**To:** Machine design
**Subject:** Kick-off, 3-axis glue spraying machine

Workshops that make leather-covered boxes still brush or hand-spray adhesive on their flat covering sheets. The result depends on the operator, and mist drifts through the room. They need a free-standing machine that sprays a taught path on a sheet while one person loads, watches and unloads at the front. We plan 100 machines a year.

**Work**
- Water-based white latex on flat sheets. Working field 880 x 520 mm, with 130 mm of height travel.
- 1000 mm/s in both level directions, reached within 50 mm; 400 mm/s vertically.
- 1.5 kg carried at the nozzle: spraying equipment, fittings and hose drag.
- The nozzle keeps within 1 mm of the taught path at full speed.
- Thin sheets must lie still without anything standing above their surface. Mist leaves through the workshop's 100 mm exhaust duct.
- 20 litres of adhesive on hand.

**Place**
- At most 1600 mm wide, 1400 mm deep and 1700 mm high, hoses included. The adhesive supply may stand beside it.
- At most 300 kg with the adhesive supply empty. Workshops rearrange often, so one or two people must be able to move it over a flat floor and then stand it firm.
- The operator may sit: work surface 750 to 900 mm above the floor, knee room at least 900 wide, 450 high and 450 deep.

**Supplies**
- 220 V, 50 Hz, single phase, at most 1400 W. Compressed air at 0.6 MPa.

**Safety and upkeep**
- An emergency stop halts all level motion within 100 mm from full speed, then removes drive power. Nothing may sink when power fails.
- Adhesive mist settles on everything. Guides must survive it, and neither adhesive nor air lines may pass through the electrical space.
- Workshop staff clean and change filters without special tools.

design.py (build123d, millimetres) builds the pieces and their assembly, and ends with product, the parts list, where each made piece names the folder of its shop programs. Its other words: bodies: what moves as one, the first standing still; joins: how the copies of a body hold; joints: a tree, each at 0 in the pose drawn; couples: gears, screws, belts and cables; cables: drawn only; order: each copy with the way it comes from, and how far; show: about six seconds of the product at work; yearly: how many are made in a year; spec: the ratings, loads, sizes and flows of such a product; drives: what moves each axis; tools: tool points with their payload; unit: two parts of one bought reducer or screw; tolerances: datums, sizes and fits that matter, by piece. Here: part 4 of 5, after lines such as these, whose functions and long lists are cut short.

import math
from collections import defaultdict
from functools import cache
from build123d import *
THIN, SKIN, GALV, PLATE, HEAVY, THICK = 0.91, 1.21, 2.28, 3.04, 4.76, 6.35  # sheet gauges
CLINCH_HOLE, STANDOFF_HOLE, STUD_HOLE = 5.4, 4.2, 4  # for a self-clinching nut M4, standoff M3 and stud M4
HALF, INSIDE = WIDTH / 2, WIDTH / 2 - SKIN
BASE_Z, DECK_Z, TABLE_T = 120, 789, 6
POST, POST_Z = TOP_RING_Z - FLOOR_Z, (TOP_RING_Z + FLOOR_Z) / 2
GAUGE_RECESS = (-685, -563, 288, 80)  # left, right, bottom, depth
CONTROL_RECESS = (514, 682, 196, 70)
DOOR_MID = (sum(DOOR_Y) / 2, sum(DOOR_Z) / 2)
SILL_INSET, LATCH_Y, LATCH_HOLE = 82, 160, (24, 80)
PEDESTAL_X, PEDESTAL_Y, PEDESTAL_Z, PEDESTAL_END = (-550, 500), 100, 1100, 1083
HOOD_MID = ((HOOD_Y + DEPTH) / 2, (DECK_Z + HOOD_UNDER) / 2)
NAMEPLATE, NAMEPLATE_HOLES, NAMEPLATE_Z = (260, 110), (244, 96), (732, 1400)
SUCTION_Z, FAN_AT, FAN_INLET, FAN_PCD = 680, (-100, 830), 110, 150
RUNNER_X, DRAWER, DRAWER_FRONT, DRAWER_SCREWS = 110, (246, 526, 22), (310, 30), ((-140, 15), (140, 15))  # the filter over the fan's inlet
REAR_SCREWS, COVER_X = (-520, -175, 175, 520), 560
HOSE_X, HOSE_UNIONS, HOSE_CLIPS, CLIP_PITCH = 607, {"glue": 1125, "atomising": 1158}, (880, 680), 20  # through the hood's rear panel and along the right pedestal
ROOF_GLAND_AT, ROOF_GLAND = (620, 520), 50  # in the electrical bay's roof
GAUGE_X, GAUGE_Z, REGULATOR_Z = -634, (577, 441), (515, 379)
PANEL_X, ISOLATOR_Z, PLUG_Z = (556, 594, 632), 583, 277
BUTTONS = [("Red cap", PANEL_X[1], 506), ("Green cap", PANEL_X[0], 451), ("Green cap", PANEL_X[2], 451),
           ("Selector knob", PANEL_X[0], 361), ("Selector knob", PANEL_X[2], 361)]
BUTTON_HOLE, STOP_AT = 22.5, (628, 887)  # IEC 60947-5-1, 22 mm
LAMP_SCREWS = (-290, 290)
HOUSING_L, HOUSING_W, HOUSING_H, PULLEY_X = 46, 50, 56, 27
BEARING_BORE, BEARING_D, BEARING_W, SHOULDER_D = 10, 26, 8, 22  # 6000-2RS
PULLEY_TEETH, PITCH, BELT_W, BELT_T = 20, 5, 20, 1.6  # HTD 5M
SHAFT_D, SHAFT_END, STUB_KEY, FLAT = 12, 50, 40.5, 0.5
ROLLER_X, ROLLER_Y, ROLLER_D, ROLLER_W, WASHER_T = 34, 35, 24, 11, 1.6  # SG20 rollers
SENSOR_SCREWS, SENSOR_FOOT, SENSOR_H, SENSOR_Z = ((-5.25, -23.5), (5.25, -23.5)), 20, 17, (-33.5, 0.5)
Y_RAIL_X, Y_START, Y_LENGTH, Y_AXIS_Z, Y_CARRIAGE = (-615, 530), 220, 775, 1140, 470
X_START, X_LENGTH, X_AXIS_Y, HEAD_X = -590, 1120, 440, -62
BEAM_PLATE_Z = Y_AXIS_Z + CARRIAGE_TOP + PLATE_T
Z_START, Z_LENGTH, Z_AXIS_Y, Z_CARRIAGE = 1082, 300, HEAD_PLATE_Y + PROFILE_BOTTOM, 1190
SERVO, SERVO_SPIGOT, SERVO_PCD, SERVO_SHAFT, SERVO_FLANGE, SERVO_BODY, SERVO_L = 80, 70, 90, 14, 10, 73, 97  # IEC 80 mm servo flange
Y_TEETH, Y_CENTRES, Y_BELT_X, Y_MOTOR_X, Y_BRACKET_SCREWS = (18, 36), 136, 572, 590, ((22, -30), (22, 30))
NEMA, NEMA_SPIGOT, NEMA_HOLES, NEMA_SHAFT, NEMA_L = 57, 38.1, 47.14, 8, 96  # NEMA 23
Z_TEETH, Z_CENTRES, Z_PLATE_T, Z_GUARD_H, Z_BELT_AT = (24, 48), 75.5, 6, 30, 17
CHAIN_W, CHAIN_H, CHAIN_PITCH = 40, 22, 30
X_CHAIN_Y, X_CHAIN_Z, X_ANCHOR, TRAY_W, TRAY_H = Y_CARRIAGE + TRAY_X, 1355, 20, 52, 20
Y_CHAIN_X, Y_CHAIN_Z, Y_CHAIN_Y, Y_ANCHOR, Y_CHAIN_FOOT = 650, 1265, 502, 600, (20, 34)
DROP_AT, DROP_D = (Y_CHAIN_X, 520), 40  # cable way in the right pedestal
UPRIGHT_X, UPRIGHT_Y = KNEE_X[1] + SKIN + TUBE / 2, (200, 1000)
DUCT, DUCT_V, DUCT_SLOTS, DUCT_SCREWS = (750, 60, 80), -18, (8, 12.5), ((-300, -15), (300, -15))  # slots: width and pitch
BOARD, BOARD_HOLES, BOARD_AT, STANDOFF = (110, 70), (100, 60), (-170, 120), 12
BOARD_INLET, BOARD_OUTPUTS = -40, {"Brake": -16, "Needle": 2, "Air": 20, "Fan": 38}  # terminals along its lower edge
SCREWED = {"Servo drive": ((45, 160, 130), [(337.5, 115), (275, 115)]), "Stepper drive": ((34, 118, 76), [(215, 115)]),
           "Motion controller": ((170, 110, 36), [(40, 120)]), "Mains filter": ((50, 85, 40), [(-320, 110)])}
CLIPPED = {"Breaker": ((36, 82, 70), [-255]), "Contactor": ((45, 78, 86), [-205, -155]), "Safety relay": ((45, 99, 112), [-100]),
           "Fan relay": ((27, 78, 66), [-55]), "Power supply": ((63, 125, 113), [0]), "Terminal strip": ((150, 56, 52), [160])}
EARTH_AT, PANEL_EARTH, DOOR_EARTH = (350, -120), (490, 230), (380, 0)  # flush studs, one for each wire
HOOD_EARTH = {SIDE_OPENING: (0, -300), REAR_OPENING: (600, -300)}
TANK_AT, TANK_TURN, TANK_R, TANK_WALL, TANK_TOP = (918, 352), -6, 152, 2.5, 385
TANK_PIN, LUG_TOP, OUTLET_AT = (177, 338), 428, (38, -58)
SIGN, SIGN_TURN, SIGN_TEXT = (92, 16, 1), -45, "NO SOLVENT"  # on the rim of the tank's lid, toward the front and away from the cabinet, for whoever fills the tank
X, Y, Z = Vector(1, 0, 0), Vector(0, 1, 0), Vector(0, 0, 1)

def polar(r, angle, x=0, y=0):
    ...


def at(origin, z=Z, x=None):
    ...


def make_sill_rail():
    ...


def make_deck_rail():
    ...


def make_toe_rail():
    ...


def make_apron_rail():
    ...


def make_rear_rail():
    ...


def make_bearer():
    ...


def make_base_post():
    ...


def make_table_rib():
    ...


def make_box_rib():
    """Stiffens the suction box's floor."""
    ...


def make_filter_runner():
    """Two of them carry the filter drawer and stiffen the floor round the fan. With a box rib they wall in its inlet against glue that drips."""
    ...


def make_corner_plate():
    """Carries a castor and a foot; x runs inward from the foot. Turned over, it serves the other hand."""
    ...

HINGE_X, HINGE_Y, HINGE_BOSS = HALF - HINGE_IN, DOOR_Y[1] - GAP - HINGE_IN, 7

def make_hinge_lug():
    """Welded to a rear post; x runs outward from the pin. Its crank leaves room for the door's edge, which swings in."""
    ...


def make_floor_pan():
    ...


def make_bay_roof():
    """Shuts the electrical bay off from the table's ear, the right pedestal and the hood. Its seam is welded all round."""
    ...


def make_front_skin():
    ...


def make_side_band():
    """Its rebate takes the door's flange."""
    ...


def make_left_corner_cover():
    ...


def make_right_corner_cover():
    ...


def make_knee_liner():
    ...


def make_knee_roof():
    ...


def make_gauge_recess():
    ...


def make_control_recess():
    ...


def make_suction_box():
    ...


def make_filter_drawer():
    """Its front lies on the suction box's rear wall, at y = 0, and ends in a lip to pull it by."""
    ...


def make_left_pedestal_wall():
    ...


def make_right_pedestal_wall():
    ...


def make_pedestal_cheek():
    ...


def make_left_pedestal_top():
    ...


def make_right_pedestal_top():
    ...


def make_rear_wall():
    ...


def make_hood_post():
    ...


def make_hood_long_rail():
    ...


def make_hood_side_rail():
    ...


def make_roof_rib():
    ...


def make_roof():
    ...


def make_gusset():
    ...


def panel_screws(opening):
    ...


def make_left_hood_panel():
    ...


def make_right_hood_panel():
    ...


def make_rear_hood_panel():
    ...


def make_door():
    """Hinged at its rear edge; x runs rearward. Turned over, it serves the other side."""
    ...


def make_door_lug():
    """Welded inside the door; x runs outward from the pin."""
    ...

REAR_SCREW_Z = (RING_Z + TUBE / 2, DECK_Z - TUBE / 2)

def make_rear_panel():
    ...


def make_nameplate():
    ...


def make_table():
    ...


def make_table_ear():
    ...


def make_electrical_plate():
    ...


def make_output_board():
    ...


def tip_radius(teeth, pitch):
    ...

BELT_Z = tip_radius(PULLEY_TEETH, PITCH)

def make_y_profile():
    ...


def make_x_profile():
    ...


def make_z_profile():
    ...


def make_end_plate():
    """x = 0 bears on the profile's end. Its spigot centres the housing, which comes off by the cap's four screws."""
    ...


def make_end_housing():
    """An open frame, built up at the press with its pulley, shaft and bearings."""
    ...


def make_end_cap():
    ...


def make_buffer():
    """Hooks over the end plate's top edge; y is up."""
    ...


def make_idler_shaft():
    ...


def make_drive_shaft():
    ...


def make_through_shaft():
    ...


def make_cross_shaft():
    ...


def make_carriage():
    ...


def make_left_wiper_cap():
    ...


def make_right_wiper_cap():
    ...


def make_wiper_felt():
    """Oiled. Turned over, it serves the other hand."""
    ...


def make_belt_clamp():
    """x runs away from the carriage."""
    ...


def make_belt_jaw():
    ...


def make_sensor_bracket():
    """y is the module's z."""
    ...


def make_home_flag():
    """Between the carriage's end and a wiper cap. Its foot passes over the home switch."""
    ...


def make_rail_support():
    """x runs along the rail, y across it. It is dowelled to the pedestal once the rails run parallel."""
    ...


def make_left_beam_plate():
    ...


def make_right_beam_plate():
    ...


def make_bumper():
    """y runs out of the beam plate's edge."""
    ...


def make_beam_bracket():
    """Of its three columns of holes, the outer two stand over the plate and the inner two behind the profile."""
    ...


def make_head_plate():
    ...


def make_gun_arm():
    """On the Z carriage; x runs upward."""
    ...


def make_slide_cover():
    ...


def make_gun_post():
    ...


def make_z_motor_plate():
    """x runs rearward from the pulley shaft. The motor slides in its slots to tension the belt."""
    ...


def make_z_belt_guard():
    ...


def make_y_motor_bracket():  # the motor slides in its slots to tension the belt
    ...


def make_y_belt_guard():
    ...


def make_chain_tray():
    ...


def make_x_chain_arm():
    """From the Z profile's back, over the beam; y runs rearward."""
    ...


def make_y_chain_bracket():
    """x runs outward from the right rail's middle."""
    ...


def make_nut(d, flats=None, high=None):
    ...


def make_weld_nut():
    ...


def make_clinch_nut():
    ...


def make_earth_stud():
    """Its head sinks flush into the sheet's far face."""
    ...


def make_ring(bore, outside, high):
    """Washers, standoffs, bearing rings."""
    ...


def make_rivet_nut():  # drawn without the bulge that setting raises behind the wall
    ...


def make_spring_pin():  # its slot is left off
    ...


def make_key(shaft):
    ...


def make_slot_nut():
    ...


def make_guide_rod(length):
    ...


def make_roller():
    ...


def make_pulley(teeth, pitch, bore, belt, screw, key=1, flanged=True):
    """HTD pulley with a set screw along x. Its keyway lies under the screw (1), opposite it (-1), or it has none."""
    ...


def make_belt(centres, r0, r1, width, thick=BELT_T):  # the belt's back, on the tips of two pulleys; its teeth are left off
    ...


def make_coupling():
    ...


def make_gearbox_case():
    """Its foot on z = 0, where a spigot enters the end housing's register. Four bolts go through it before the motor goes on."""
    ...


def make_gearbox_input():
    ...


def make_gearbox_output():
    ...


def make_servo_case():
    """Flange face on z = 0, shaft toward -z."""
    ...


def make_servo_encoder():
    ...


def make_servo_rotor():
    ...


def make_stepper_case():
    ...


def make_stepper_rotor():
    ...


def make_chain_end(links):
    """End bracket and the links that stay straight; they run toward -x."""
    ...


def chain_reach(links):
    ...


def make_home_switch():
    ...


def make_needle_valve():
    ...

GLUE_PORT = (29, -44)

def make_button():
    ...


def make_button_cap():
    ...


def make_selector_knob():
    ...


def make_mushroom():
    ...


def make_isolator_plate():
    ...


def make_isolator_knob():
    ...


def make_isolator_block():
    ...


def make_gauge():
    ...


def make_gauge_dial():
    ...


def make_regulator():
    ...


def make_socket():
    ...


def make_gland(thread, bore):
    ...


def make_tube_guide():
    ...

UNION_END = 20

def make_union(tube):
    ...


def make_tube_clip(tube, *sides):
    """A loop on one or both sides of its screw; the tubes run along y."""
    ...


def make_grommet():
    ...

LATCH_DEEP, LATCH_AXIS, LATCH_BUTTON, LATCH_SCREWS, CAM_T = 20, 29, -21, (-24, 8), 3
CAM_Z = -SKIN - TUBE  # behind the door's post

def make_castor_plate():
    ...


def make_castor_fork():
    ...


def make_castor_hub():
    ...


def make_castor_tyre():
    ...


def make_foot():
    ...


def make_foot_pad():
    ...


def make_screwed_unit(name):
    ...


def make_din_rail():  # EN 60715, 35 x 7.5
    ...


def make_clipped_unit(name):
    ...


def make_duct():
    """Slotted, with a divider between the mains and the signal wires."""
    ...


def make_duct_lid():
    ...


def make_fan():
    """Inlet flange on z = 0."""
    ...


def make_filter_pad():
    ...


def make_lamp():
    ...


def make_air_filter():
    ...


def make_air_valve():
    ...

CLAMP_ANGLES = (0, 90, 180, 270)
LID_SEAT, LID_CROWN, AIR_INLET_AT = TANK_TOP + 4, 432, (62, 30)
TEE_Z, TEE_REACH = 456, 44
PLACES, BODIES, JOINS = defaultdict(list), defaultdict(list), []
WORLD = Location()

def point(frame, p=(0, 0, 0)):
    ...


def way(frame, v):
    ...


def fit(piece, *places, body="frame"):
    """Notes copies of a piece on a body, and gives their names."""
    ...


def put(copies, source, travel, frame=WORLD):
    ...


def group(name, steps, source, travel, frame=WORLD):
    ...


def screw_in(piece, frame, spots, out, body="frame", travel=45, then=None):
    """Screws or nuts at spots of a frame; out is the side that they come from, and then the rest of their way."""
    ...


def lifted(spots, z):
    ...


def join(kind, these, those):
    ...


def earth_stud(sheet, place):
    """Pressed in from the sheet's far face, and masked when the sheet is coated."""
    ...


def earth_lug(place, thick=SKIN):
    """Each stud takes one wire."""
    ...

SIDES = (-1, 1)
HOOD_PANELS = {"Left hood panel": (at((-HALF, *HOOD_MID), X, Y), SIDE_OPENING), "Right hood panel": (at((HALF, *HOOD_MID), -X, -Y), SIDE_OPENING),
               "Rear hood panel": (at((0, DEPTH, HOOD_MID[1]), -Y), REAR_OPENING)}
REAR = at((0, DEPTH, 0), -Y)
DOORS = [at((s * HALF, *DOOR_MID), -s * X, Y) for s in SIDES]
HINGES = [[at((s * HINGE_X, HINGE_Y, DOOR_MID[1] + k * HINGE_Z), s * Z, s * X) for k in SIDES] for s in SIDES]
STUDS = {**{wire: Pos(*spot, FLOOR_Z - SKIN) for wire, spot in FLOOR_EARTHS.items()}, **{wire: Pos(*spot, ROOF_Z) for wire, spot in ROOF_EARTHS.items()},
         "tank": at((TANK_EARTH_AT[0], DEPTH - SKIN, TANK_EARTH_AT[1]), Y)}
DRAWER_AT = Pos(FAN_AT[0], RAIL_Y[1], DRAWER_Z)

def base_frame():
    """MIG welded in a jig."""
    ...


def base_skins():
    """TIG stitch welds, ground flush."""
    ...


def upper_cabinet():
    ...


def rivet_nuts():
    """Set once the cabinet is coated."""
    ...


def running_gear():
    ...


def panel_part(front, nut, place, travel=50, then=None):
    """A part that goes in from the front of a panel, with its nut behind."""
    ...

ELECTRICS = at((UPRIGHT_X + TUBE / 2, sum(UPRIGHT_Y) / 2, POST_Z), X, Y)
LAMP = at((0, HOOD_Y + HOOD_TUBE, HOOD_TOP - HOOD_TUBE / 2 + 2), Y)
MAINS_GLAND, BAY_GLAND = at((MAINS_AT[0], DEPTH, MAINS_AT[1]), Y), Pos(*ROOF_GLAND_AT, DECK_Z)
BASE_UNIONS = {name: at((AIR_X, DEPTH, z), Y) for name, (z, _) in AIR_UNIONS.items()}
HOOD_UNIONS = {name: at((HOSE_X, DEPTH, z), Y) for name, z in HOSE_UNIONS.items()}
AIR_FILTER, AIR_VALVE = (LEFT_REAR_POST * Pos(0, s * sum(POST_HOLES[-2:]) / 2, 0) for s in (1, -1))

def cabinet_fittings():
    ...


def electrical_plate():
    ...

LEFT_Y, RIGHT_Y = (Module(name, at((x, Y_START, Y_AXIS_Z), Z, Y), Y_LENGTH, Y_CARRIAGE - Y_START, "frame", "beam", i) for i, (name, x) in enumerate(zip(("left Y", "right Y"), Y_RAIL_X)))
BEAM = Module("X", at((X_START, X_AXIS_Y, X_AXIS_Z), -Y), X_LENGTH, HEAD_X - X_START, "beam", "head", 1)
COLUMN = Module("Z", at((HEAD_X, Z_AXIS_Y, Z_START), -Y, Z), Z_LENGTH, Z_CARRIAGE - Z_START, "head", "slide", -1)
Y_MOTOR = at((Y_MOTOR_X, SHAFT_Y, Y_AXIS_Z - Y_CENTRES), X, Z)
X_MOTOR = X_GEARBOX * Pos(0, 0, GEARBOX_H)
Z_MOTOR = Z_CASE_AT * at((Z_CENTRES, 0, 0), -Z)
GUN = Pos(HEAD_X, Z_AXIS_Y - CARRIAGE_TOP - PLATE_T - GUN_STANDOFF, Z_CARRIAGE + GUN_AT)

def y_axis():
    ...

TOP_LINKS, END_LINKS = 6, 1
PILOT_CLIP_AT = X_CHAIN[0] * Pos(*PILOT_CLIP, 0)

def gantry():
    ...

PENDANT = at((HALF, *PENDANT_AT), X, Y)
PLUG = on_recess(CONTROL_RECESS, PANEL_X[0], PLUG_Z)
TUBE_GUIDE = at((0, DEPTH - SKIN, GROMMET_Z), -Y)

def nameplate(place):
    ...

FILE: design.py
def door(s, name, place, hinges):
    """Each shoulder screw goes down through the door's lug into the post's; the cam is screwed on from inside."""
    earth, latch = place * Pos(*DOOR_EARTH, 0), at((s * HALF, LATCH_Y, DOOR_MID[1]), s * X, s * Y)
    cam, seats = latch * Pos(0, LATCH_AXIS, CAM_Z) * Rot(0, 0, 90 + 90 * s), [(s * HINGE_X, HINGE_Y, hinge.position.Z + THICK / 2) for hinge in hinges]
    leaf, lugs = fit("Door", place), fit("Door lug", *[Pos(0, 0, THICK / 2 + WASHER_T + PLATE / 2) * hinge for hinge in hinges])
    join("weld", lugs, leaf)
    to_the_back = [[0, 890, 0], [-s * 90, 0, 0], [0, 200, 0]]
    bench = [put(leaf, Z, 20), put(lugs, Z, 20, place), earth_stud(leaf[0], earth), *earth_lug(earth), put(fit("Latch", latch) + fit("Latch handle", latch) + fit("Latch knob", latch), Z, 60, latch),
             put(fit("Latch clamp", latch), -Z, 60, latch), screw_in("Button screw M4x8", latch, [(0, y, -LATCH_DEEP - 2) for y in LATCH_SCREWS], -Z)]
    return [screw_in("Hinge washer", WORLD, seats, Z, travel=20), *group(name, bench, s * X, 70), screw_in("Hinge pin", WORLD, seats, Z, travel=25, then=[[-s * 145, 0, 0], [0, 200, 0]]),
            {"put": fit("Latch cam", cam), "path": [[-s * 20, 0, 0], *to_the_back]}, screw_in("Button screw M4x8, thread lock", cam, [(0, 0, -CAM_T)], -Z, travel=20, then=to_the_back)]


def covers():
    steps = nameplate(at((0, 0, NAMEPLATE_Z[0]), -Y))
    for name, (place, opening) in HOOD_PANELS.items():
        earth = place * Pos(*HOOD_EARTH[opening], 0)
        bench = [put(fit(name, place), Z, 20), earth_stud(name + "-1", earth), *earth_lug(earth)]
        if name == "Right hood panel":
            peg = screw_in("Cap screw M5x25", PENDANT, [(0, 0, 16)], Z)
            bench += [*nameplate(at((HALF, HOOD_MID[0], NAMEPLATE_Z[1]), X, Y)),
                      *group("peg", [peg, put(fit("Nut M5", PENDANT), -X, 20)], X, 20), screw_in("Nut M5", PENDANT, [(0, 0, -SKIN)], -Z)]
        if name == "Rear hood panel":
            bench += panel_part(fit("Tube guide", TUBE_GUIDE), "Panel nut M20", TUBE_GUIDE) + [step for at_hole in HOOD_UNIONS.values() for step in panel_part(fit("Union 8", at_hole), "Panel nut M16", at_hole)]
        steps += [*group(name.lower(), bench, -Z, 40, place), screw_in("Button screw M5x6", place, lifted(panel_screws(opening), 0), -Z)]
    steps += [step for each in zip(SIDES, ("left door", "right door"), DOORS, HINGES) for step in door(*each)]
    bench = [put(fit("Rear panel", REAR), Y, 20), earth_stud("Rear panel-1", earth := REAR * Pos(*PANEL_EARTH, 0)), *earth_lug(earth)]
    steps += [*group("rear panel", bench, Y, 60), screw_in("Button screw M5x12", REAR, [(x, z, 0) for x in REAR_SCREWS for z in REAR_SCREW_Z], -Z)]
    drawer, pad = fit("Filter drawer", DRAWER_AT), fit("Filter pad", DRAWER_AT)
    join("rests", pad, drawer)
    steps += [*group("filter", [put(drawer, Z, 20), put(pad, Z, 40)], Y, DRAWER[1] + 40), screw_in("Knurled screw", DRAWER_AT, [(x, SKIN, z) for x, z in DRAWER_SCREWS], Y)]
    pendant = fit("Pendant", PENDANT) + fit("Pendant face", PENDANT) + fit("Pendant boot", PENDANT)
    join("rests", pendant[:1], peg["put"])
    join("press", plug := fit("Pendant plug", PLUG), ["Socket-1"])
    return steps + [{"put": pendant, "path": [[0, 0, 3], [40, 0, 0]]}, put(plug, -Y, 100)]


TANK = Pos(*TANK_AT, 0) * Rot(0, 0, TANK_TURN)
TANK_OUTLET = TANK * Pos(*OUTLET_AT, 0) * Rot(0, 0, 20)
TANK_INLET = TANK * Pos(*AIR_INLET_AT, LID_CROWN - 10)
TANK_ELBOWS = [TANK_OUTLET * Pos(s * (TEE_REACH + 12), 0, TEE_Z) * Rot(0, 0, 90 - 90 * s) for s in SIDES]


def tank():
    bolts = [TANK * Rot(0, 0, a) * Pos(TANK_PIN[0], 0, TANK_PIN[1]) * Rot(0, 0 if a % 180 else 180, 0) for a in CLAMP_ANGLES]
    vessel = fit("Tank", TANK) + fit("Tank gasket", TANK * Pos(0, 0, TANK_TOP)) + fit("Swing bolt", *bolts) + fit("Slide valve", TANK_INLET)
    lid, outlet, inlet = fit("Tank lid", TANK), fit("Tank outlet", TANK_OUTLET), fit("Tank inlet", TANK_INLET)
    join("glue", sign := fit("Tank sign", TANK), lid)
    handles = fit("Valve handle", *[TANK_OUTLET * Pos(s * 24, 0, TEE_Z + 16) * Rot(0, 0, turn) for s, turn in zip(SIDES, (90, 0))])  # the feed is open, the spare outlet shut
    elbows = fit("Tank elbow", *TANK_ELBOWS)
    join("press", handles + elbows, outlet)
    return [put(vessel + lid + outlet + inlet + handles + elbows, Z, 100), put(sign, Vector(*polar(1, SIGN_TURN)), 30, TANK)]


ORDER = [*base_frame(), *base_skins(), *upper_cabinet(), *rivet_nuts(), *running_gear(), *cabinet_fittings(), *electrical_plate(), *y_axis(), *gantry(), *covers(), *tank()]


# ---------------------------------------------------------------- cables and tubes; a way point is (body, place, direction)
CABLE, ORANGE, MILKY, AIR_TUBE, EARTH = "black rubber", "#f0712c plastic", "#eeeef2 plastic", "#b9b9c2 plastic", "#5fae2a plastic"
DUCT_X, DUCT_Y, DUCT_Z = (555, 605), sum(UPRIGHT_Y) / 2, POST_Z + DUCT_V
POWER, SIGNAL = DUCT_Z - DUCT[1] / 4, DUCT_Z + DUCT[1] / 4  # the duct's two lanes


def cable(d, finish, *points):
    return {"d": d, "finish": finish, "through": [[body, [round(v, 1) for v in p], [round(v, 2) + 0.0 for v in Vector(to).normalized()]] for body, p, to in points]}


def on(body, *points):
    return [(body, p, to) for p, to in points]


def terminal(name, side, along=0, copy=0):
    """A terminal on a unit's upper (1) or lower (-1) edge."""
    if name == "Output board":
        return point(PLACES[name][0], (along, side * (BOARD[1] / 2 - 1), 1.6)), side
    w, h, d = (SCREWED.get(name) or CLIPPED[name])[0]
    spot = (along, side * h / 2, d - 26) if name in CLIPPED else (along, side * h / 2, d / 2) if name == "Servo drive" else (along, side * (h / 2 - 6), d + 5)
    return point(PLACES[name][copy], spot), side


def slot_at(end):
    """Where a wire from this end passes the duct's wall."""
    (x, y, _), pitch = end[0], DUCT_SLOTS[1]
    return min(max(x, DUCT_X[0]), DUCT_X[1]), DUCT_Y + round((y - DUCT_Y) / pitch) * pitch


def leave(end, toward, lane):
    """From a terminal through a slot into a lane of the duct, heading rearward (1) or forward (-1)."""
    (x, y), side = slot_at(end), end[1]
    if not side:  # it comes in at the duct's open end
        return on("frame", (end[0], toward * Y))
    walls = [DUCT_Z - side * DUCT[1] / 2] + [DUCT_Z] * (side * (lane - DUCT_Z) > 0)
    return on("frame", (end[0], side * Z), *[((x, y, z), side * Z) for z in walls], ((x, y + toward * 18, lane), toward * Y))


def backward(points):
    return [(body, p, -Vector(to)) for body, p, to in reversed(points)]


def ducted(a, b, lane):
    (x, y), far = slot_at(a), slot_at(b)[1]
    if abs(far - y) < 40:  # straight across the duct
        return on("frame", (a[0], a[1] * Z), *[((x, y, DUCT_Z + s * a[1] * DUCT[1] / 2), a[1] * Z) for s in SIDES], (b[0], -b[1] * Z))
    toward = 1 if far > y else -1
    return leave(a, toward, lane) + backward(leave(b, -toward, lane))


def wire(d, a, b, lane, finish=CABLE):
    return cable(d, finish, *ducted(a, b, lane))


def out_of_duct(end, toward, lane):
    """Out at its rear (1) or front (-1) end."""
    return leave(end, toward, lane) + on("frame", ((slot_at(end)[0], DUCT_Y + toward * DUCT[0] / 2, lane), toward * Y))


def to_panel(d, end, x, z, deep, lane=SIGNAL):
    """From the plate to the back of a part in the control recess."""
    return cable(d, CABLE, *out_of_duct(end, -1, lane), *on("frame", (((slot_at(end)[0] + x) / 2, 175, (lane + z) / 2), (0, -1, (z - lane) / 40)), ((x, CONTROL_RECESS[3] + deep, z), -Y)))


def through_roof(end, dx, dy, lane=SIGNAL):
    """From the plate into the right pedestal. The gland in the bay's roof seals the cables and carries their weight."""
    x, y = ROOF_GLAND_AT[0] + dx, ROOF_GLAND_AT[1] + dy
    return ducted(end, ((x - 25, y, DUCT_Z + 130), -1), lane) + on("frame", ((x, y, DECK_Z - 12), Z), ((x, y, DECK_Z + 20), Z))


def rise(end, dx, dy, lane=SIGNAL):
    """On through the grommet in the pedestal's top."""
    return through_roof(end, dx, dy, lane) + on("frame", *[((DROP_AT[0] + dx, DROP_AT[1] + dy, z), Z) for z in (PEDESTAL_Z - 12, PEDESTAL_Z + 2)])


def y_chain(a, b):
    """Through the Y chain: a across it, b toward the inside of its bend."""
    x, low, high, bend = Y_CHAIN_X + a, PEDESTAL_Z + CHAIN_H / 2 + b, Y_CHAIN_Z + CHAIN_H / 2 - b, 765
    return [*on("frame", ((x, Y_ANCHOR + chain_reach(END_LINKS), low), Y)), *on("beam", ((x, bend + (high - low) / 2, (low + high) / 2), Z), ((x, Y_CHAIN_Y + chain_reach(END_LINKS), high), -Y))]


def x_chain(a, b):
    y, low, high, bend = X_CHAIN_Y + a, BEAM_PLATE_Z + SKIN + CHAIN_H / 2 + b, X_CHAIN_Z + CHAIN_H / 2 - b, -300
    return [*on("beam", ((X_ANCHOR - chain_reach(END_LINKS), y, low), (-1, 0, 0.12))), *on("head", ((bend - (high - low) / 2, y, (low + high) / 2), Z), ((HEAD_X - chain_reach(TOP_LINKS), y, high), X))]


def to_beam(start, a, b):
    x = Y_CHAIN_X + a
    return [*start, *on("frame", ((x, DROP_AT[1] + 38, PEDESTAL_Z + 26), Y), ((x, Y_ANCHOR - 12, PEDESTAL_Z + CHAIN_H / 2 + b), Y)), *y_chain(a, b),
            *on("beam", ((x, Y_CHAIN_Y - 14, Y_CHAIN_Z + CHAIN_H / 2 - b), -Y))]


def to_tray(start, a, b):
    z = BEAM_PLATE_Z + SKIN + CHAIN_H / 2 + b
    return to_beam(start, a, b) + on("beam", ((Y_CHAIN_X + a, 450, 1240), -Z), ((Y_CHAIN_X + a, 495, z + 4), Y), ((560, X_CHAIN_Y + a, z), -X))


def to_head(start, a, b):
    return [*to_tray(start, a, b), *on("beam", ((X_ANCHOR + 14, X_CHAIN_Y + a, BEAM_PLATE_Z + SKIN + CHAIN_H / 2 + b), -X)), *x_chain(a, b)]


def off_chain(a, b):
    return on("head", ((HEAD_X + 14, X_CHAIN_Y + a, X_CHAIN_Z + CHAIN_H / 2 - b), X))


def union_end(place, side):
    """A tube that leaves a bulkhead union on the outside (1) or inside (-1)."""
    return "frame", point(place, (0, 0, side * UNION_END)), way(place, side * Z)


def tube_to(place, side):
    return backward([union_end(place, side)])


def along_pedestal(name, side):
    """From a union in the hood's rear panel through the clips, and round the grommet toward the Y chain."""
    x, z, r = HOSE_X + side * CLIP_PITCH / 2, PEDESTAL_Z + 5.5, 46 - 5 * side
    return [union_end(HOOD_UNIONS[name], -1), *on("frame", ((HOSE_X, 1000, HOSE_UNIONS[name] - 4), (0, -1, -0.1)), *[((x, y, z), -Y) for y in HOSE_CLIPS],
                                                 ((DROP_AT[0] - r - 7, DROP_AT[1], z), -Y), ((DROP_AT[0] - 7, DROP_AT[1] - r, z), X), ((DROP_AT[0] + r - 9, DROP_AT[1] - 6, z + 4), Y))]


def recoil(start, end, turns=12, r=25):
    """The coiled length of the pilot tube, behind the machine."""
    axis = Plane(start, Y, Vector(end) - Vector(start))
    lead = (Vector(end) - Vector(start)).length / turns
    return on("frame", *[(tuple(axis.from_local_coords((*polar(r, 90 * i), lead * i / 4))), axis.from_local_coords((*polar(r, 90 * i + 90), lead / math.tau)) - axis.origin) for i in range(4 * turns + 1)])


def lug(place, thick=SKIN):
    """The end of an earth wire, heading away from its stud."""
    return "frame", point(place, (0, 4.5, thick + 0.6)), way(place, (0, 1, 0.6))


def bond(place, name, *between):
    """From a cover's stud to its own on the frame, with slack to open the cover."""
    return cable(3, EARTH, lug(place), *on("frame", *between), *backward([lug(STUDS[name])]))


def regulator(i, side):
    return (GAUGE_X + side * 10, GAUGE_RECESS[3] + SKIN + 42, REGULATOR_Z[i])


def gun_air(y):
    return "slide", point(GUN, (17, y, 28)), (-1, 0, -1)


FILTER_OUT, NEEDLE_VALVE = point(AIR_FILTER, (48, 0, 47)), COLUMN.units["Needle valve"]
X_PLUGS, Y_PLUGS = ([point(motor, (x, SERVO / 2 + 10, SERVO_BODY + 11)) for x in (-10, 10)] for motor in (X_MOTOR, Y_MOTOR))
Z_PLUG = point(Z_MOTOR, (NEMA / 2 + 9, 0, 76))
EARTH_STUD = (point(ELECTRICS, (EARTH_AT[0], EARTH_AT[1] + 4.5, GALV + 1)), 1)
HOOD_STUDS = {name: place * Pos(*HOOD_EARTH[opening], 0) for name, (place, opening) in HOOD_PANELS.items()}
GLUE_WAY, AIR_WAY = (11.8, 3), (5.5, -3)  # in the chains

# Rails:  220 V 50 Hz, 6.4 A: gland, isolator, C10 breaker, filter, terminal strip. From there the power supply; two contactors in series for both
#         servo drives (2.8 A each, 8.5 A peak); the fan relay for the fan (1.8 A). The earth core ends on the terminal strip.
#         24 V, 10 A from the power supply, in four fused ways: controller and pendant (0.5 A, fuse 2 A); safety relay, its contactors and the output board
#         (1.3 A, fuse 3.15 A); lamp, by the right selector (0.4 A, fuse 1 A); and, through the contactors' third poles, the stepper drive (3 A, fuse 5 A).
# Earth:  from the terminal strip to the plate, the gantry and the frame; from the frame to each door, panel and the tank. Each wire has a stud of its own.
# Loads:  X servo: drive 1, power and encoder cables through the Y chain.  Y servo: drive 2, power and encoder cables inside the right pedestal.
#         Z stepper and its encoder: stepper drive, one hybrid cable through both chains.  Z brake: board output 1, through both chains; the stepper
#         drive switches it, so it opens only while the motor holds.  Needle valve: board output 2, through both chains.  Atomising valve: board
#         output 3.  Fan relay: board output 4.
# Inputs: three home switches, two green buttons, the red stop button (it opens its contact), the suction selector and the pedal socket go to the controller.
# Stop:   the emergency stop's two channels go to the safety relay. Its instant contacts open the controller's stop input, both servo drives' quick stop
#         inputs and the board's 24 V: the program ends, X and Y brake at full torque (25 mm from 1 m/s), the Z brake holds and the needle shuts.
#         After 0.3 s its delayed contacts open the drives' STO inputs and drop both contactors, whose mirror contacts report back to it. The
#         pendant's reset key rearms it. Without power the servo drives short their motors, which brakes them.
# Fluids: no glue or air passes the electrical bay. The hoses run outside the back, and part at unions in the hood's rear panel.
CABLES = [
    *[cable(CHAIN_H, "black plastic", *chain(s * (CHAIN_W - CHAIN_H) / 2, 0)) for chain in (x_chain, y_chain) for s in SIDES],
    # mains; the installer brings the supply cable to the gland
    cable(8, CABLE, *on("frame", (point(MAINS_GLAND, (0, 0, 16)), -Y), (point(MAINS_GLAND, (0, 0, -12)), -Y), ((570, 950, 200), -Y), ((570, 260, 200), -Y), ((620, 170, 330), Z), ((620, 165, 540), Z),
                        ((600, CONTROL_RECESS[3] + SKIN + 52, ISOLATOR_Z), -Y))),
    cable(3, EARTH, *on("frame", (point(MAINS_GLAND, (0, 0, -12)), -Y), ((575, 900, 235), -Y), (terminal("Terminal strip", -1, 68)[0], Z))),
    cable(3, EARTH, *on("frame", (terminal("Terminal strip", -1, 56)[0], -Z), ((590, 840, 230), (0.3, 0.3, -1))), *backward([lug(STUDS["feed"])])),
    wire(3, EARTH_STUD, terminal("Terminal strip", 1, 68), POWER, EARTH),
    bond(REAR * Pos(*PANEL_EARTH, 0), "rear panel", ((560, 1045, 290), (0.4, -1, -0.3))),
    *[bond(door * Pos(*DOOR_EARTH, 0), name, ((s * 655, 970, 470), (0, 0.3, -1)), ((s * 635, 990, 300), -Z), ((s * 615, 950, 205), (-0.3 * s, -1, -0.6))) for s, name, door in zip(SIDES, ("left door", "right door"), DOORS)],
    bond(HOOD_STUDS["Left hood panel"], "Left hood panel", ((-640, 690, 830), -Z), ((-635, 700, 720), -Z), ((-620, 880, 300), (0, 0.2, -1))),
    bond(HOOD_STUDS["Right hood panel"], "Right hood panel", ((660, 740, 900), Y), ((610, 810, 850), -Z)),
    bond(HOOD_STUDS["Rear hood panel"], "Rear hood panel", ((585, 1030, 880), -Y), ((565, 960, 840), (0, -1, -1))),
    cable(3, EARTH, lug(STUDS["tank"]), *on("frame", ((660, 1170, 130), (0.6, 0.2, -1)), ((890, 950, 20), -Y), (point(TANK, (-6, TANK_R + 30, 4)), (0, -1, -0.2)))),
    to_panel(6, terminal("Breaker", 1, -8), PANEL_X[1] - 10, ISOLATOR_Z - 10, SKIN + 52, POWER),
    wire(6, terminal("Breaker", 1, 8), terminal("Mains filter", -1, -10), POWER),
    wire(6, terminal("Mains filter", -1, 10), terminal("Terminal strip", 1, -66), POWER),
    wire(6, terminal("Terminal strip", 1, -54), terminal("Contactor", 1, -14), POWER),
    wire(5, terminal("Terminal strip", 1, -42), terminal("Power supply", 1, -20), POWER),
    wire(5, terminal("Terminal strip", 1, -30), terminal("Fan relay", 1, -7), POWER),
    *[cable(d, CABLE, *on("frame", (a, -Z), ((a[0], (a[1] + b[1]) / 2, a[2] - sag), Y), (b, Z)))
      for d, u, sag in ((6, -14, 32), (4, 10, 24)) for a, b in [[terminal("Contactor", -1, u, i)[0] for i in (0, 1)]]],
    *[wire(6, terminal("Contactor", 1, 8 * i - 16, 1), terminal("Servo drive", -1, -16, i), POWER) for i in (0, 1)],
    cable(6, CABLE, *out_of_duct(terminal("Fan relay", 1, 0), 1, POWER), *on("frame", ((550, 1042, POWER), -X), ((300, 1000, 450), -X), ((FAN_AT[0] + 62, FAN_AT[1], 480), -X))),
    # 24 V and signals
    wire(5, terminal("Power supply", 1, 20), terminal("Terminal strip", 1, 0), SIGNAL),
    wire(4, terminal("Terminal strip", 1, 12), terminal("Motion controller", -1, 72), SIGNAL),
    wire(4, terminal("Terminal strip", 1, 24), terminal("Safety relay", 1, 18), SIGNAL),
    wire(4, terminal("Terminal strip", 1, 36), terminal("Contactor", 1, 10), SIGNAL),
    wire(4, terminal("Contactor", 1, 10, 1), terminal("Stepper drive", -1, -8), SIGNAL),
    wire(3, terminal("Output board", -1, BOARD_OUTPUTS["Fan"]), terminal("Fan relay", 1, 8), SIGNAL),
    cable(4, CABLE, *on("frame", (terminal("Motion controller", 1, -60)[0], Z), ((560, 520, 660), -Y), (terminal("Output board", 1, 0)[0], -Z))),
    cable(3, CABLE, *on("frame", (terminal("Stepper drive", 1)[0], Z), ((570, 720, 675), -Y), ((555, 500, 670), -Y), (terminal("Output board", 1, 10)[0], -Z))),
    *[wire(5, terminal("Motion controller", -1, 24 + 12 * i), end, SIGNAL) for i, end in enumerate((terminal("Servo drive", -1, -8, 0), terminal("Servo drive", -1, -8, 1), terminal("Stepper drive", -1, 0)))],
    *[to_panel(4, terminal("Motion controller", -1, 8 * i - 72), x, z, 42) for i, (_, x, z) in enumerate(BUTTONS[:4])],
    *[to_panel(5, terminal("Motion controller", -1, 8 * i - 38), x, PLUG_Z, 22) for i, x in enumerate(PANEL_X[::2])],
    to_panel(4, terminal("Terminal strip", 1, 48), *BUTTONS[4][1:], 42),
    cable(4, CABLE, *on("frame", ((BUTTONS[4][1], CONTROL_RECESS[3] + 42, BUTTONS[4][2] + 5), Y), ((610, 180, 430), (-0.3, 1, 1))), *rise(((590, DUCT_Y - DUCT[0] / 2, SIGNAL), 0), 12, -4),
          *on("frame", ((670, 490, 1135), (0.3, -1, 0)), ((686, 298, 1180), Z), ((686, 298, 1400), Z), ((630, 297, 1478), -X), (point(LAMP, (LAMP_SCREWS[1] - 8, 0, 10)), -X))),
    cable(3, CABLE, *out_of_duct(terminal("Output board", -1, BOARD_OUTPUTS["Air"]), 1, SIGNAL), *on("frame", ((550, 1042, 400), -X), ((-540, 1040, 360), -X), (point(AIR_VALVE, (48, 62, 17)), -Z))),
    # the stop circuit: button, reset key, controller, output board, each servo drive's quick stop and STO, each contactor's coil and mirror contact
    cable(5, CABLE, *through_roof(terminal("Safety relay", 1, -2), 4, -12), *on("frame", ((STOP_AT[0], 400, STOP_AT[1]), -Y), ((STOP_AT[0], PEDESTAL_Y + 42, STOP_AT[1]), -Y))),
    to_panel(3, terminal("Safety relay", 1, -18), PANEL_X[0] + 3, PLUG_Z, 22),
    wire(3, terminal("Safety relay", 1, 2), terminal("Motion controller", -1, 12), SIGNAL),
    wire(4, terminal("Safety relay", 1, -6), terminal("Output board", -1, BOARD_INLET), SIGNAL),
    *[wire(5, terminal("Safety relay", 1, 8 + 5 * i), terminal("Servo drive", -1, 0, i), SIGNAL) for i in (0, 1)],
    *[cable(4, CABLE, *on("frame", (a, -Z), (((a[0] + b[0]) / 2, (a[1] + b[1]) / 2, a[2] - 44 + 12 * i), -Y), (b, Z)))
      for i in (0, 1) for a, b in [(terminal("Safety relay", -1, -16 * i)[0], terminal("Contactor", -1, 18, i)[0])]],
    # motors, brake, switches and valve on the gantry
    *[cable(d, CABLE, *through_roof(terminal("Servo drive", -1, x, 1), -10, dy, lane), *on("frame", ((640, 620, 900 + dy), (0.2, 1, 0.5)), ((680, 900, 970), (0, 1, 0.3)), (plug, Y)))
      for d, x, dy, lane, plug in zip((6, 5), (8, 16), (6, -6), (POWER, SIGNAL), Y_PLUGS)],
    *[cable(d, CABLE, *to_beam(rise(terminal("Servo drive", -1, x, 0), dx, -6, lane), a, 4), *on("beam", ((Y_CHAIN_X + a - 14, 464, 1296), (-1, 0, 0.7)), ((Y_CHAIN_X + a - 34, 494, 1312), (-0.5, 1, 0.3)), ((plug[0], 528, 1356), Z), (plug, -Y)))
      for d, x, dx, lane, a, plug in zip((6, 5), (8, 16), (-4, 2), (POWER, SIGNAL), (-13, -7.5), X_PLUGS)],
    cable(3, EARTH, *to_beam(rise(terminal("Terminal strip", 1, 60), 10, 8, POWER), 0, -5), *on("beam", ((Y_CHAIN_X, 455, 1295), (-0.5, 0, 1)), (point(X_MOTOR, (SERVO / 2, 31, 5)), -X))),
    cable(6, CABLE, *to_head(rise(terminal("Stepper drive", -1, 8), 7, 0, POWER), -2, 4), *off_chain(-2, 4), *on("head", ((-20, 545, 1392), Z), ((-75, 520, 1410), -X), (Z_PLUG, -Y))),
    cable(3, CABLE, *to_head(rise(terminal("Output board", -1, BOARD_OUTPUTS["Brake"]), -4, 2), -14, -5), *off_chain(-14, -5), *on("head", ((-26, 535, 1390), Z), ((-75, 512, 1404), -X), (Z_PLUG, -Y))),
    cable(3, CABLE, *to_head(rise(terminal("Output board", -1, BOARD_OUTPUTS["Needle"]), 0, 4), -10.5, -5), *off_chain(-10.5, -5), *on("head", ((5, 490, 1360), -Y), (point(NEEDLE_VALVE, (35, -25, 17)), -Y))),
    cable(3, CABLE, *to_head(rise(terminal("Motion controller", -1, -16), 3, 7), -7, -5), *off_chain(-7, -5), *on("head", ((-8, 490, 1368), -Y), (point(COLUMN.units["Home switch"], (0, SENSOR_Z[0], 8)), -Y))),
    cable(3, CABLE, *to_tray(rise(terminal("Motion controller", -1, -8), 5, 11), -3.5, -5), *on("beam", ((490, 548, 1215), (-1, -0.3, 1)), ((450, 510, 1250), (-0.3, -1, 0)), (point(BEAM.units["Home switch"], (0, SENSOR_Z[0], 8)), -Y))),
    cable(3, CABLE, *rise(terminal("Motion controller", -1, 0), -4, 12), *on("frame", ((615, 560, 1122), (-1, 0.7, 0)), ((570, 640, 1102), Y), ((565, 780, 1102), Y), ((510, 850, 1103), (-1, 1, 0)),
                                                                           (point(RIGHT_Y.units["Home switch"], (SENSOR_H / 2, -29, 8)), Y))),
    # the pendant's cable, hitched over its peg
    cable(6, ORANGE, *on("frame", (point(PENDANT, (0, -246, 11)), -Z), ((712, 315, 1032), -Y), ((712, 284, 1075), Z), ((712, 284, 1270), Z), ((716, 325, 1312), Y), ((722, 352, 1308), (0.3, 0.3, -0.2)))),
    cable(6, ORANGE, *on("frame", ((722, 352, 1308), (0.2, -1, 0.5)), ((718, 276, 1270), -Z), ((712, 245, 1050), (0, -0.3, -1)), ((712, 130, 830), (0, -0.4, -1)), ((714, 30, 600), (-0.05, -0.4, -1)),
                         ((688, -22, 470), (-0.6, -0.1, -1)), ((600, -18, 335), (-0.7, 0.05, -1)), (point(PLUG, (0, 0, 46)), Y))),
    # glue: from the tank up the back to its union, and from there through both chains to the gun
    cable(8, MILKY, *on("frame", (point(TANK_ELBOWS[0], (0, 0, 12)), Z), ((874, 310, 522), (-0.5, 0.7, 0.3)), ((850, 560, 400), (0, 0.5, -1)), ((800, 950, 120), Y), ((660, 1190, 400), Z), ((HOSE_X, 1185, 1050), Z)),
          *tube_to(HOOD_UNIONS["glue"], 1)),
    cable(8, MILKY, *to_head(along_pedestal("glue", -1), *GLUE_WAY),
          *on("head", ((-192, 562, 1364), X), ((-166, 561, 1378), (0.6, -0.1, 1)), ((-156, 520, 1402), (0.1, -1, 0)), ((-150, 430, 1392), (0.1, -1, -0.1)), ((-100, 316, 1356), (1, -0.3, -0.9))),
          *on("slide", ((-10, 306, 1262), (0.7, 0, -1)), ((14, 304, 1190), -Z), ((-2, 296, 1110), (-0.35, -0.1, -1)), ((-30, 281, 1020), (-0.1, 0, -1)), (point(GUN, (GLUE_PORT[0], 0, GLUE_PORT[1] + 14)), -Z))),
    # air: inlet, filter, the two regulators with their gauges, tank
    cable(8, AIR_TUBE, union_end(BASE_UNIONS["inlet"], -1), *on("frame", ((-560, 1030, 530), Z), ((-565, 1032, 605), Z), (point(AIR_FILTER, (70, 0, 25)), -X))),
    *[cable(d, AIR_TUBE, *on("frame", (FILTER_OUT, -Y), ((GAUGE_X, 500, 560 - 60 * i), -Y), (regulator(i, -1), -Y))) for i, d in enumerate((8, 6))],
    *[cable(4, AIR_TUBE, *on("frame", (regulator(i, 0), Y), ((GAUGE_X, 160, (REGULATOR_Z[i] + GAUGE_Z[i]) / 2), Z), ((GAUGE_X, GAUGE_RECESS[3] + 40, GAUGE_Z[i]), -Y))) for i in (0, 1)],
    cable(6, CABLE, *on("frame", (regulator(1, 1), Y), ((-590, 600, 260), Y)), *tube_to(BASE_UNIONS["tank"], -1)),
    cable(6, CABLE, union_end(BASE_UNIONS["tank"], 1), *on("frame", ((-450, 1200, 20), X), ((640, 1220, 20), X), ((900, 950, 30), -Y), ((1010, 540, 250), Z), ((1018, 400, 470), (0, -1, 0.3)), (point(TANK_INLET, (9, 0, 23)), -X))),
    # atomising air, in 8 mm tube all the way
    cable(8, AIR_TUBE, *on("frame", (regulator(0, 1), Y), ((-600, 600, 420), Y), (point(AIR_VALVE, (42, 0, 25)), Y))),
    cable(8, AIR_TUBE, *on("frame", (point(AIR_VALVE, (56, 0, 25)), -Y), ((-600, 975, 335), Z)), *tube_to(BASE_UNIONS["atomising"], -1)),
    cable(8, AIR_TUBE, union_end(BASE_UNIONS["atomising"], 1), *on("frame", ((-650, 1165, 520), Z), ((-560, 1110, 900), (1, 0, 1)), ((0, 1110, 1000), X), ((520, 1175, 1130), (1, 0.3, 0.4))), *tube_to(HOOD_UNIONS["atomising"], 1)),
    cable(8, AIR_TUBE, *to_head(along_pedestal("atomising", 1), *AIR_WAY), *off_chain(*AIR_WAY), *on("head", ((25, 470, 1362), (0, -1, -0.2)), ((22, 345, 1290), (0, -0.4, -1))),
          *on("slide", ((10, 316, 1120), (-0.4, 0, -1))), gun_air(6.5)),
    # pilot air: its coiled length behind the machine gives 700 and keeps it taut through the hood's guide; the clip on the head takes the pull, and the loop beyond it passes the X motor
    cable(6, AIR_TUBE, *on("frame", (FILTER_OUT, -Y), ((-600, 970, 600), (0.5, 0, -1))), *tube_to(BASE_UNIONS["pilot"], -1)),
    cable(6, AIR_TUBE, union_end(BASE_UNIONS["pilot"], 1), *on("frame", ((-540, 1165, 625), (0.6, 0, 0.8))), *recoil((-440, 1155, 765), (-150, 1155, 1170)),
          *on("frame", ((-25, 1150, 1350), (0.5, -0.1, 0.8)), (point(TUBE_GUIDE, (0, 0, -12)), -Y), (point(TUBE_GUIDE, (0, 0, 12)), -Y)),
          *on("head", *[(point(PILOT_CLIP_AT, (CLIP_PITCH / 2, y, 4.5)), -Y) for y in (8, -6)], ((0, 565, 1385), (1, -0.6, 0)), ((36, 480, 1345), (0.1, -1, -0.6)), ((36, 410, 1302), (-0.2, -1, -0.5)),
              (point(NEEDLE_VALVE, (5, -10, 35)), -X))),
    cable(4, AIR_TUBE, *on("head", (point(NEEDLE_VALVE, (-7, -10, 29)), X), ((24, 340, 1250), -Z)), *on("slide", ((4, 312, 1110), (-0.5, 0, -1))), gun_air(-6.5)),
]


if __name__ == "__main__":
    assembly = Compound(children=[
        *[place * make_sill_rail() for place in PLACES["Sill rail"]],  # Sill rail
        *[place * make_deck_rail() for place in PLACES["Deck rail"]],  # Deck rail
        *[place * make_toe_rail() for place in PLACES["Toe rail"]],  # Toe rail
        *[place * make_apron_rail() for place in PLACES["Apron rail"]],  # Apron rail
        *[place * make_rear_rail() for place in PLACES["Rear rail"]],  # Rear rail
        *[place * make_bearer() for place in PLACES["Bearer"]],  # Bearer
        *[place * make_base_post() for place in PLACES["Base post"]],  # Base post
        *[place * make_table_rib() for place in PLACES["Table rib"]],  # Table rib
        *[place * make_box_rib() for place in PLACES["Box rib"]],  # Box rib
        *[place * make_filter_runner() for place in PLACES["Filter runner"]],  # Filter runner
        *[place * make_corner_plate() for place in PLACES["Corner plate"]],  # Corner plate
        *[place * make_hinge_lug() for place in PLACES["Hinge lug"]],  # Hinge lug
        *[place * make_hood_post() for place in PLACES["Hood post"]],  # Hood post
        *[place * make_hood_long_rail() for place in PLACES["Hood long rail"]],  # Hood long rail
        *[place * make_hood_side_rail() for place in PLACES["Hood side rail"]],  # Hood side rail
        *[place * make_roof_rib() for place in PLACES["Roof rib"]],  # Roof rib
        *[place * make_gusset() for place in PLACES["Gusset"]],  # Gusset
        *[place * make_left_pedestal_top() for place in PLACES["Left pedestal top"]],  # Left pedestal top
        *[place * make_right_pedestal_top() for place in PLACES["Right pedestal top"]],  # Right pedestal top
        *[place * make_floor_pan() for place in PLACES["Floor pan"]],  # Floor pan
        *[place * make_bay_roof() for place in PLACES["Bay roof"]],  # Bay roof
        *[place * make_front_skin() for place in PLACES["Front skin"]],  # Front skin
        *[place * make_side_band() for place in PLACES["Side band"]],  # Side band
        *[place * make_left_corner_cover() for place in PLACES["Left corner cover"]],  # Left corner cover
        *[place * make_right_corner_cover() for place in PLACES["Right corner cover"]],  # Right corner cover
        *[place * make_knee_liner() for place in PLACES["Knee liner"]],  # Knee liner
        *[place * make_knee_roof() for place in PLACES["Knee roof"]],  # Knee roof
        *[place * make_gauge_recess() for place in PLACES["Gauge recess"]],  # Gauge recess
        *[place * make_control_recess() for place in PLACES["Control recess"]],  # Control recess
        *[place * make_suction_box() for place in PLACES["Suction box"]],  # Suction box
        *[place * make_filter_drawer() for place in PLACES["Filter drawer"]],  # Filter drawer
        *[place * make_left_pedestal_wall() for place in PLACES["Left pedestal wall"]],  # Left pedestal wall
        *[place * make_right_pedestal_wall() for place in PLACES["Right pedestal wall"]],  # Right pedestal wall
        *[place * make_pedestal_cheek() for place in PLACES["Pedestal cheek"]],  # Pedestal cheek
        *[place * make_rear_wall() for place in PLACES["Rear wall"]],  # Rear wall
        *[place * make_roof() for place in PLACES["Roof"]],  # Roof

        *[place * make_left_hood_panel() for place in PLACES["Left hood panel"]],  # Left hood panel
        *[place * make_right_hood_panel() for place in PLACES["Right hood panel"]],  # Right hood panel
        *[place * make_rear_hood_panel() for place in PLACES["Rear hood panel"]],  # Rear hood panel
        *[place * make_door() for place in PLACES["Door"]],  # Door
        *[place * make_door_lug() for place in PLACES["Door lug"]],  # Door lug
        *[place * make_rear_panel() for place in PLACES["Rear panel"]],  # Rear panel
        *[place * make_nameplate() for place in PLACES["Nameplate"]],  # Nameplate
        *[place * make_slide_cover() for place in PLACES["Slide cover"]],  # Slide cover
        *[place * make_table() for place in PLACES["Table"]],  # Table
        *[place * make_table_ear() for place in PLACES["Table ear"]],  # Table ear
        *[place * make_electrical_plate() for place in PLACES["Electrical plate"]],  # Electrical plate
        *[place * make_output_board() for place in PLACES["Output board"]],  # Output board
        *[place * make_y_profile() for place in PLACES["Y profile"]],  # Y profile
        *[place * make_x_profile() for place in PLACES["X profile"]],  # X profile
        *[place * make_z_profile() for place in PLACES["Z profile"]],  # Z profile
        *[place * make_rail_support() for place in PLACES["Rail support"]],  # Rail support
        *[place * make_end_plate() for place in PLACES["End plate"]],  # End plate
        *[place * make_end_cap() for place in PLACES["End cap"]],  # End cap
        *[place * make_end_housing() for place in PLACES["End housing"]],  # End housing
        *[place * make_carriage() for place in PLACES["Carriage"]],  # Carriage
        *[place * make_belt_clamp() for place in PLACES["Belt clamp"]],  # Belt clamp
        *[place * make_belt_jaw() for place in PLACES["Belt jaw"]],  # Belt jaw
        *[place * make_left_beam_plate() for place in PLACES["Left beam plate"]],  # Left beam plate
        *[place * make_right_beam_plate() for place in PLACES["Right beam plate"]],  # Right beam plate
        *[place * make_beam_bracket() for place in PLACES["Beam bracket"]],  # Beam bracket
        *[place * make_head_plate() for place in PLACES["Head plate"]],  # Head plate
        *[place * make_gun_arm() for place in PLACES["Gun arm"]],  # Gun arm
        *[place * make_z_motor_plate() for place in PLACES["Z motor plate"]],  # Z motor plate
        *[place * make_z_belt_guard() for place in PLACES["Z belt guard"]],  # Z belt guard
        *[place * make_idler_shaft() for place in PLACES["Idler shaft"]],  # Idler shaft
        *[place * make_drive_shaft() for place in PLACES["Drive shaft"]],  # Drive shaft
        *[place * make_through_shaft() for place in PLACES["Through shaft"]],  # Through shaft
        *[place * make_cross_shaft() for place in PLACES["Cross shaft"]],  # Cross shaft
        *[place * make_gun_post() for place in PLACES["Gun post"]],  # Gun post
        *[place * make_sensor_bracket() for place in PLACES["Sensor bracket"]],  # Sensor bracket
        *[place * make_y_motor_bracket() for place in PLACES["Y motor bracket"]],  # Y motor bracket
        *[place * make_x_chain_arm() for place in PLACES["X chain arm"]],  # X chain arm
        *[place * make_y_chain_bracket() for place in PLACES["Y chain bracket"]],  # Y chain bracket
        *[place * make_chain_tray() for place in PLACES["Chain tray"]],  # Chain tray
        *[place * make_y_belt_guard() for place in PLACES["Y belt guard"]],  # Y belt guard
        *[place * make_home_flag() for place in PLACES["Home flag"]],  # Home flag
        *[place * make_left_wiper_cap() for place in PLACES["Left wiper cap"]],  # Left wiper cap
        *[place * make_right_wiper_cap() for place in PLACES["Right wiper cap"]],  # Right wiper cap
        *[place * make_wiper_felt() for place in PLACES["Wiper felt"]],  # Wiper felt
        *[place * make_buffer() for place in PLACES["Buffer"]],  # Buffer
        *[place * make_bumper() for place in PLACES["Bumper"]],  # Bumper
        *[place * make_weld_nut() for place in PLACES["Weld nut"]],  # Weld nut
        *[place * make_rivet_nut() for place in PLACES["Rivet nut M5"]],  # Rivet nut M5
        *[place * make_castor_plate() for place in PLACES["Castor plate"]],  # Castor plate
        *[place * make_castor_fork() for place in PLACES["Castor fork"]],  # Castor fork
        *[place * make_castor_hub() for place in PLACES["Castor hub"]],  # Castor hub
        *[place * make_castor_tyre() for place in PLACES["Castor tyre"]],  # Castor tyre
        *[place * make_foot() for place in PLACES["Foot"]],  # Foot
        *[place * make_foot_pad() for place in PLACES["Foot pad"]],  # Foot pad
        *[place * make_fan() for place in PLACES["Suction fan"]],  # Suction fan
        *[place * make_filter_pad() for place in PLACES["Filter pad"]],  # Filter pad
        *[place * make_lamp() for place in PLACES["Lamp"]],  # Lamp
        *[place * make_button() for place in PLACES["Red button"]],  # Red button
        *[place * make_button_cap() for place in PLACES["Red cap"]],  # Red cap
        *[place * make_button() for place in PLACES["Green button"]],  # Green button
        *[place * make_button_cap() for place in PLACES["Green cap"]],  # Green cap
        *[place * make_button() for place in PLACES["Selector"]],  # Selector
        *[place * make_selector_knob() for place in PLACES["Selector knob"]],  # Selector knob
        *[place * make_button() for place in PLACES["Emergency stop"]],  # Emergency stop
        *[place * make_mushroom() for place in PLACES["Stop mushroom"]],  # Stop mushroom
        *[place * make_isolator_plate() for place in PLACES["Isolator plate"]],  # Isolator plate
        *[place * make_isolator_knob() for place in PLACES["Isolator knob"]],  # Isolator knob
        *[place * make_isolator_block() for place in PLACES["Isolator switch"]],  # Isolator switch
        *[place * make_socket() for place in PLACES["Socket"]],  # Socket
        *[place * make_gauge() for place in PLACES["Gauge"]],  # Gauge
        *[place * make_gauge_dial() for place in PLACES["Gauge dial"]],  # Gauge dial
        *[place * make_regulator() for place in PLACES["Atomising regulator"]],  # Atomising regulator
        *[place * make_regulator() for place in PLACES["Tank regulator"]],  # Tank regulator
        *[place * make_nut(16, 19, 4) for place in PLACES["Panel nut M16"]],  # Panel nut M16
        *[place * make_nut(20, 25, 5) for place in PLACES["Panel nut M20"]],  # Panel nut M20
        *[place * make_nut(22, 27, 6) for place in PLACES["Panel nut M22"]],  # Panel nut M22
        *[place * make_nut(30, 35, 7) for place in PLACES["Panel nut M30"]],  # Panel nut M30
        *[place * make_nut(40, 46, 6) for place in PLACES["Panel nut M40"]],  # Panel nut M40
        *[place * make_nut(ROOF_GLAND, 60, 6) for place in PLACES["Panel nut M50"]],  # Panel nut M50
        *[place * make_gland(20, 8) for place in PLACES["Mains gland"]],  # Mains gland
        *[place * make_gland(ROOF_GLAND, 34) for place in PLACES["Bay gland"]],  # Bay gland
        *[place * make_tube_guide() for place in PLACES["Tube guide"]],  # Tube guide
        *[place * make_union(6) for place in PLACES["Union 6"]],  # Union 6
        *[place * make_union(8) for place in PLACES["Union 8"]],  # Union 8
        *[place * make_tube_clip(8, -1, 1) for place in PLACES["Hose clip"]],  # Hose clip
        *[place * make_tube_clip(6, 1) for place in PLACES["Pilot tube clip"]],  # Pilot tube clip
        *[place * make_grommet() for place in PLACES["Grommet"]],  # Grommet
        *[place * make_air_filter() for place in PLACES["Air filter"]],  # Air filter
        *[place * make_air_valve() for place in PLACES["Atomising valve"]],  # Atomising valve
        *[place * make_needle_valve() for place in PLACES["Needle valve"]],  # Needle valve
        *[place * make_din_rail() for place in PLACES["DIN rail"]],  # DIN rail
        *[place * make_duct() for place in PLACES["Wiring duct"]],  # Wiring duct
        *[place * make_duct_lid() for place in PLACES["Duct lid"]],  # Duct lid
        *[place * make_clipped_unit("Breaker") for place in PLACES["Breaker"]],  # Breaker
        *[place * make_clipped_unit("Contactor") for place in PLACES["Contactor"]],  # Contactor
        *[place * make_clipped_unit("Safety relay") for place in PLACES["Safety relay"]],  # Safety relay
        *[place * make_clipped_unit("Fan relay") for place in PLACES["Fan relay"]],  # Fan relay
        *[place * make_clipped_unit("Power supply") for place in PLACES["Power supply"]],  # Power supply
        *[place * make_clipped_unit("Terminal strip") for place in PLACES["Terminal strip"]],  # Terminal strip
        *[place * make_screwed_unit("Servo drive") for place in PLACES["Servo drive"]],  # Servo drive
        *[place * make_screwed_unit("Stepper drive") for place in PLACES["Stepper drive"]],  # Stepper drive
        *[place * make_screwed_unit("Motion controller") for place in PLACES["Motion controller"]],  # Motion controller
        *[place * make_screwed_unit("Mains filter") for place in PLACES["Mains filter"]],  # Mains filter
        *[place * make_ring(3, STANDOFF_HOLE, STANDOFF) for place in PLACES["Board standoff"]],  # Board standoff
        *[place * make_clinch_nut() for place in PLACES["Clinch nut M4"]],  # Clinch nut M4
        *[place * make_earth_stud() for place in PLACES["Earth stud"]],  # Earth stud
        *[place * make_ring(4.3, 9, 1) for place in PLACES["Earth lug"]],  # Earth lug
        *[place * make_guide_rod(Y_LENGTH) for place in PLACES["Y guide rod"]],  # Y guide rod
        *[place * make_guide_rod(X_LENGTH) for place in PLACES["X guide rod"]],  # X guide rod
        *[place * make_guide_rod(Z_LENGTH) for place in PLACES["Z guide rod"]],  # Z guide rod
        *[place * make_slot_nut() for place in PLACES["Slot nut"]],  # Slot nut
        *[place * make_roller() for place in PLACES["Roller"]],  # Roller
        *[place * make_ring(BEARING_BORE, 15.1, BEARING_W) for place in PLACES["Bearing inner ring"]],  # Bearing inner ring
        *[place * make_ring(15.2, BEARING_D, BEARING_W) for place in PLACES["Bearing outer ring"]],  # Bearing outer ring
        *[place * make_pulley(PULLEY_TEETH, PITCH, SHAFT_D, BELT_W, 5) for place in PLACES["Pulley"]],  # Pulley
        *[place * make_pulley(Y_TEETH[1], PITCH, BEARING_BORE, BELT_W, 5) for place in PLACES["Y wheel"]],  # Y wheel
        *[place * make_pulley(Y_TEETH[0], PITCH, SERVO_SHAFT, BELT_W, 4, -1, False) for place in PLACES["Y pinion"]],  # Y pinion
        *[place * make_pulley(Z_TEETH[1], 3, BEARING_BORE, 9, 5) for place in PLACES["Z wheel"]],  # Z wheel
        *[place * make_pulley(Z_TEETH[0], 3, NEMA_SHAFT, 9, 4, 0, False) for place in PLACES["Z pinion"]],  # Z pinion
        *[place * make_belt(Y_LENGTH + 2 * PULLEY_X, BELT_Z, BELT_Z, BELT_W) for place in PLACES["Y belt"]],  # Y belt
        *[place * make_belt(X_LENGTH + 2 * PULLEY_X, BELT_Z, BELT_Z, BELT_W) for place in PLACES["X belt"]],  # X belt
        *[place * make_belt(Z_LENGTH + 2 * PULLEY_X, BELT_Z, BELT_Z, BELT_W) for place in PLACES["Z belt"]],  # Z belt
        *[place * make_belt(Y_CENTRES, tip_radius(Y_TEETH[1], PITCH), tip_radius(Y_TEETH[0], PITCH), BELT_W) for place in PLACES["Y motor belt"]],  # Y motor belt
        *[place * make_belt(Z_CENTRES, tip_radius(Z_TEETH[1], 3), tip_radius(Z_TEETH[0], 3), 9, 1.2) for place in PLACES["Z motor belt"]],  # Z motor belt
        *[place * make_coupling() for place in PLACES["Shaft coupling"]],  # Shaft coupling
        *[place * make_gearbox_case() for place in PLACES["Gearbox case"]],  # Gearbox case
        *[place * make_gearbox_input() for place in PLACES["Gearbox input"]],  # Gearbox input
        *[place * make_gearbox_output() for place in PLACES["Gearbox output"]],  # Gearbox output
        *[place * make_key(BEARING_BORE) for place in PLACES["Key for shaft 10"]],  # Key for shaft 10
        *[place * make_key(SHAFT_D) for place in PLACES["Key for shaft 12"]],  # Key for shaft 12
        *[place * make_spring_pin() for place in PLACES["Spring pin"]],  # Spring pin
        *[place * make_servo_case() for place in PLACES["Servo motor"]],  # Servo motor
        *[place * make_servo_encoder() for place in PLACES["Servo encoder"]],  # Servo encoder
        *[place * make_servo_rotor() for place in PLACES["Servo rotor"]],  # Servo rotor
        *[place * make_stepper_case() for place in PLACES["Stepper motor"]],  # Stepper motor
        *[place * make_stepper_rotor() for place in PLACES["Stepper rotor"]],  # Stepper rotor
        *[place * make_home_switch() for place in PLACES["Home switch"]],  # Home switch
        *[place * make_chain_end(TOP_LINKS) for place in PLACES["X chain run"]],  # X chain run
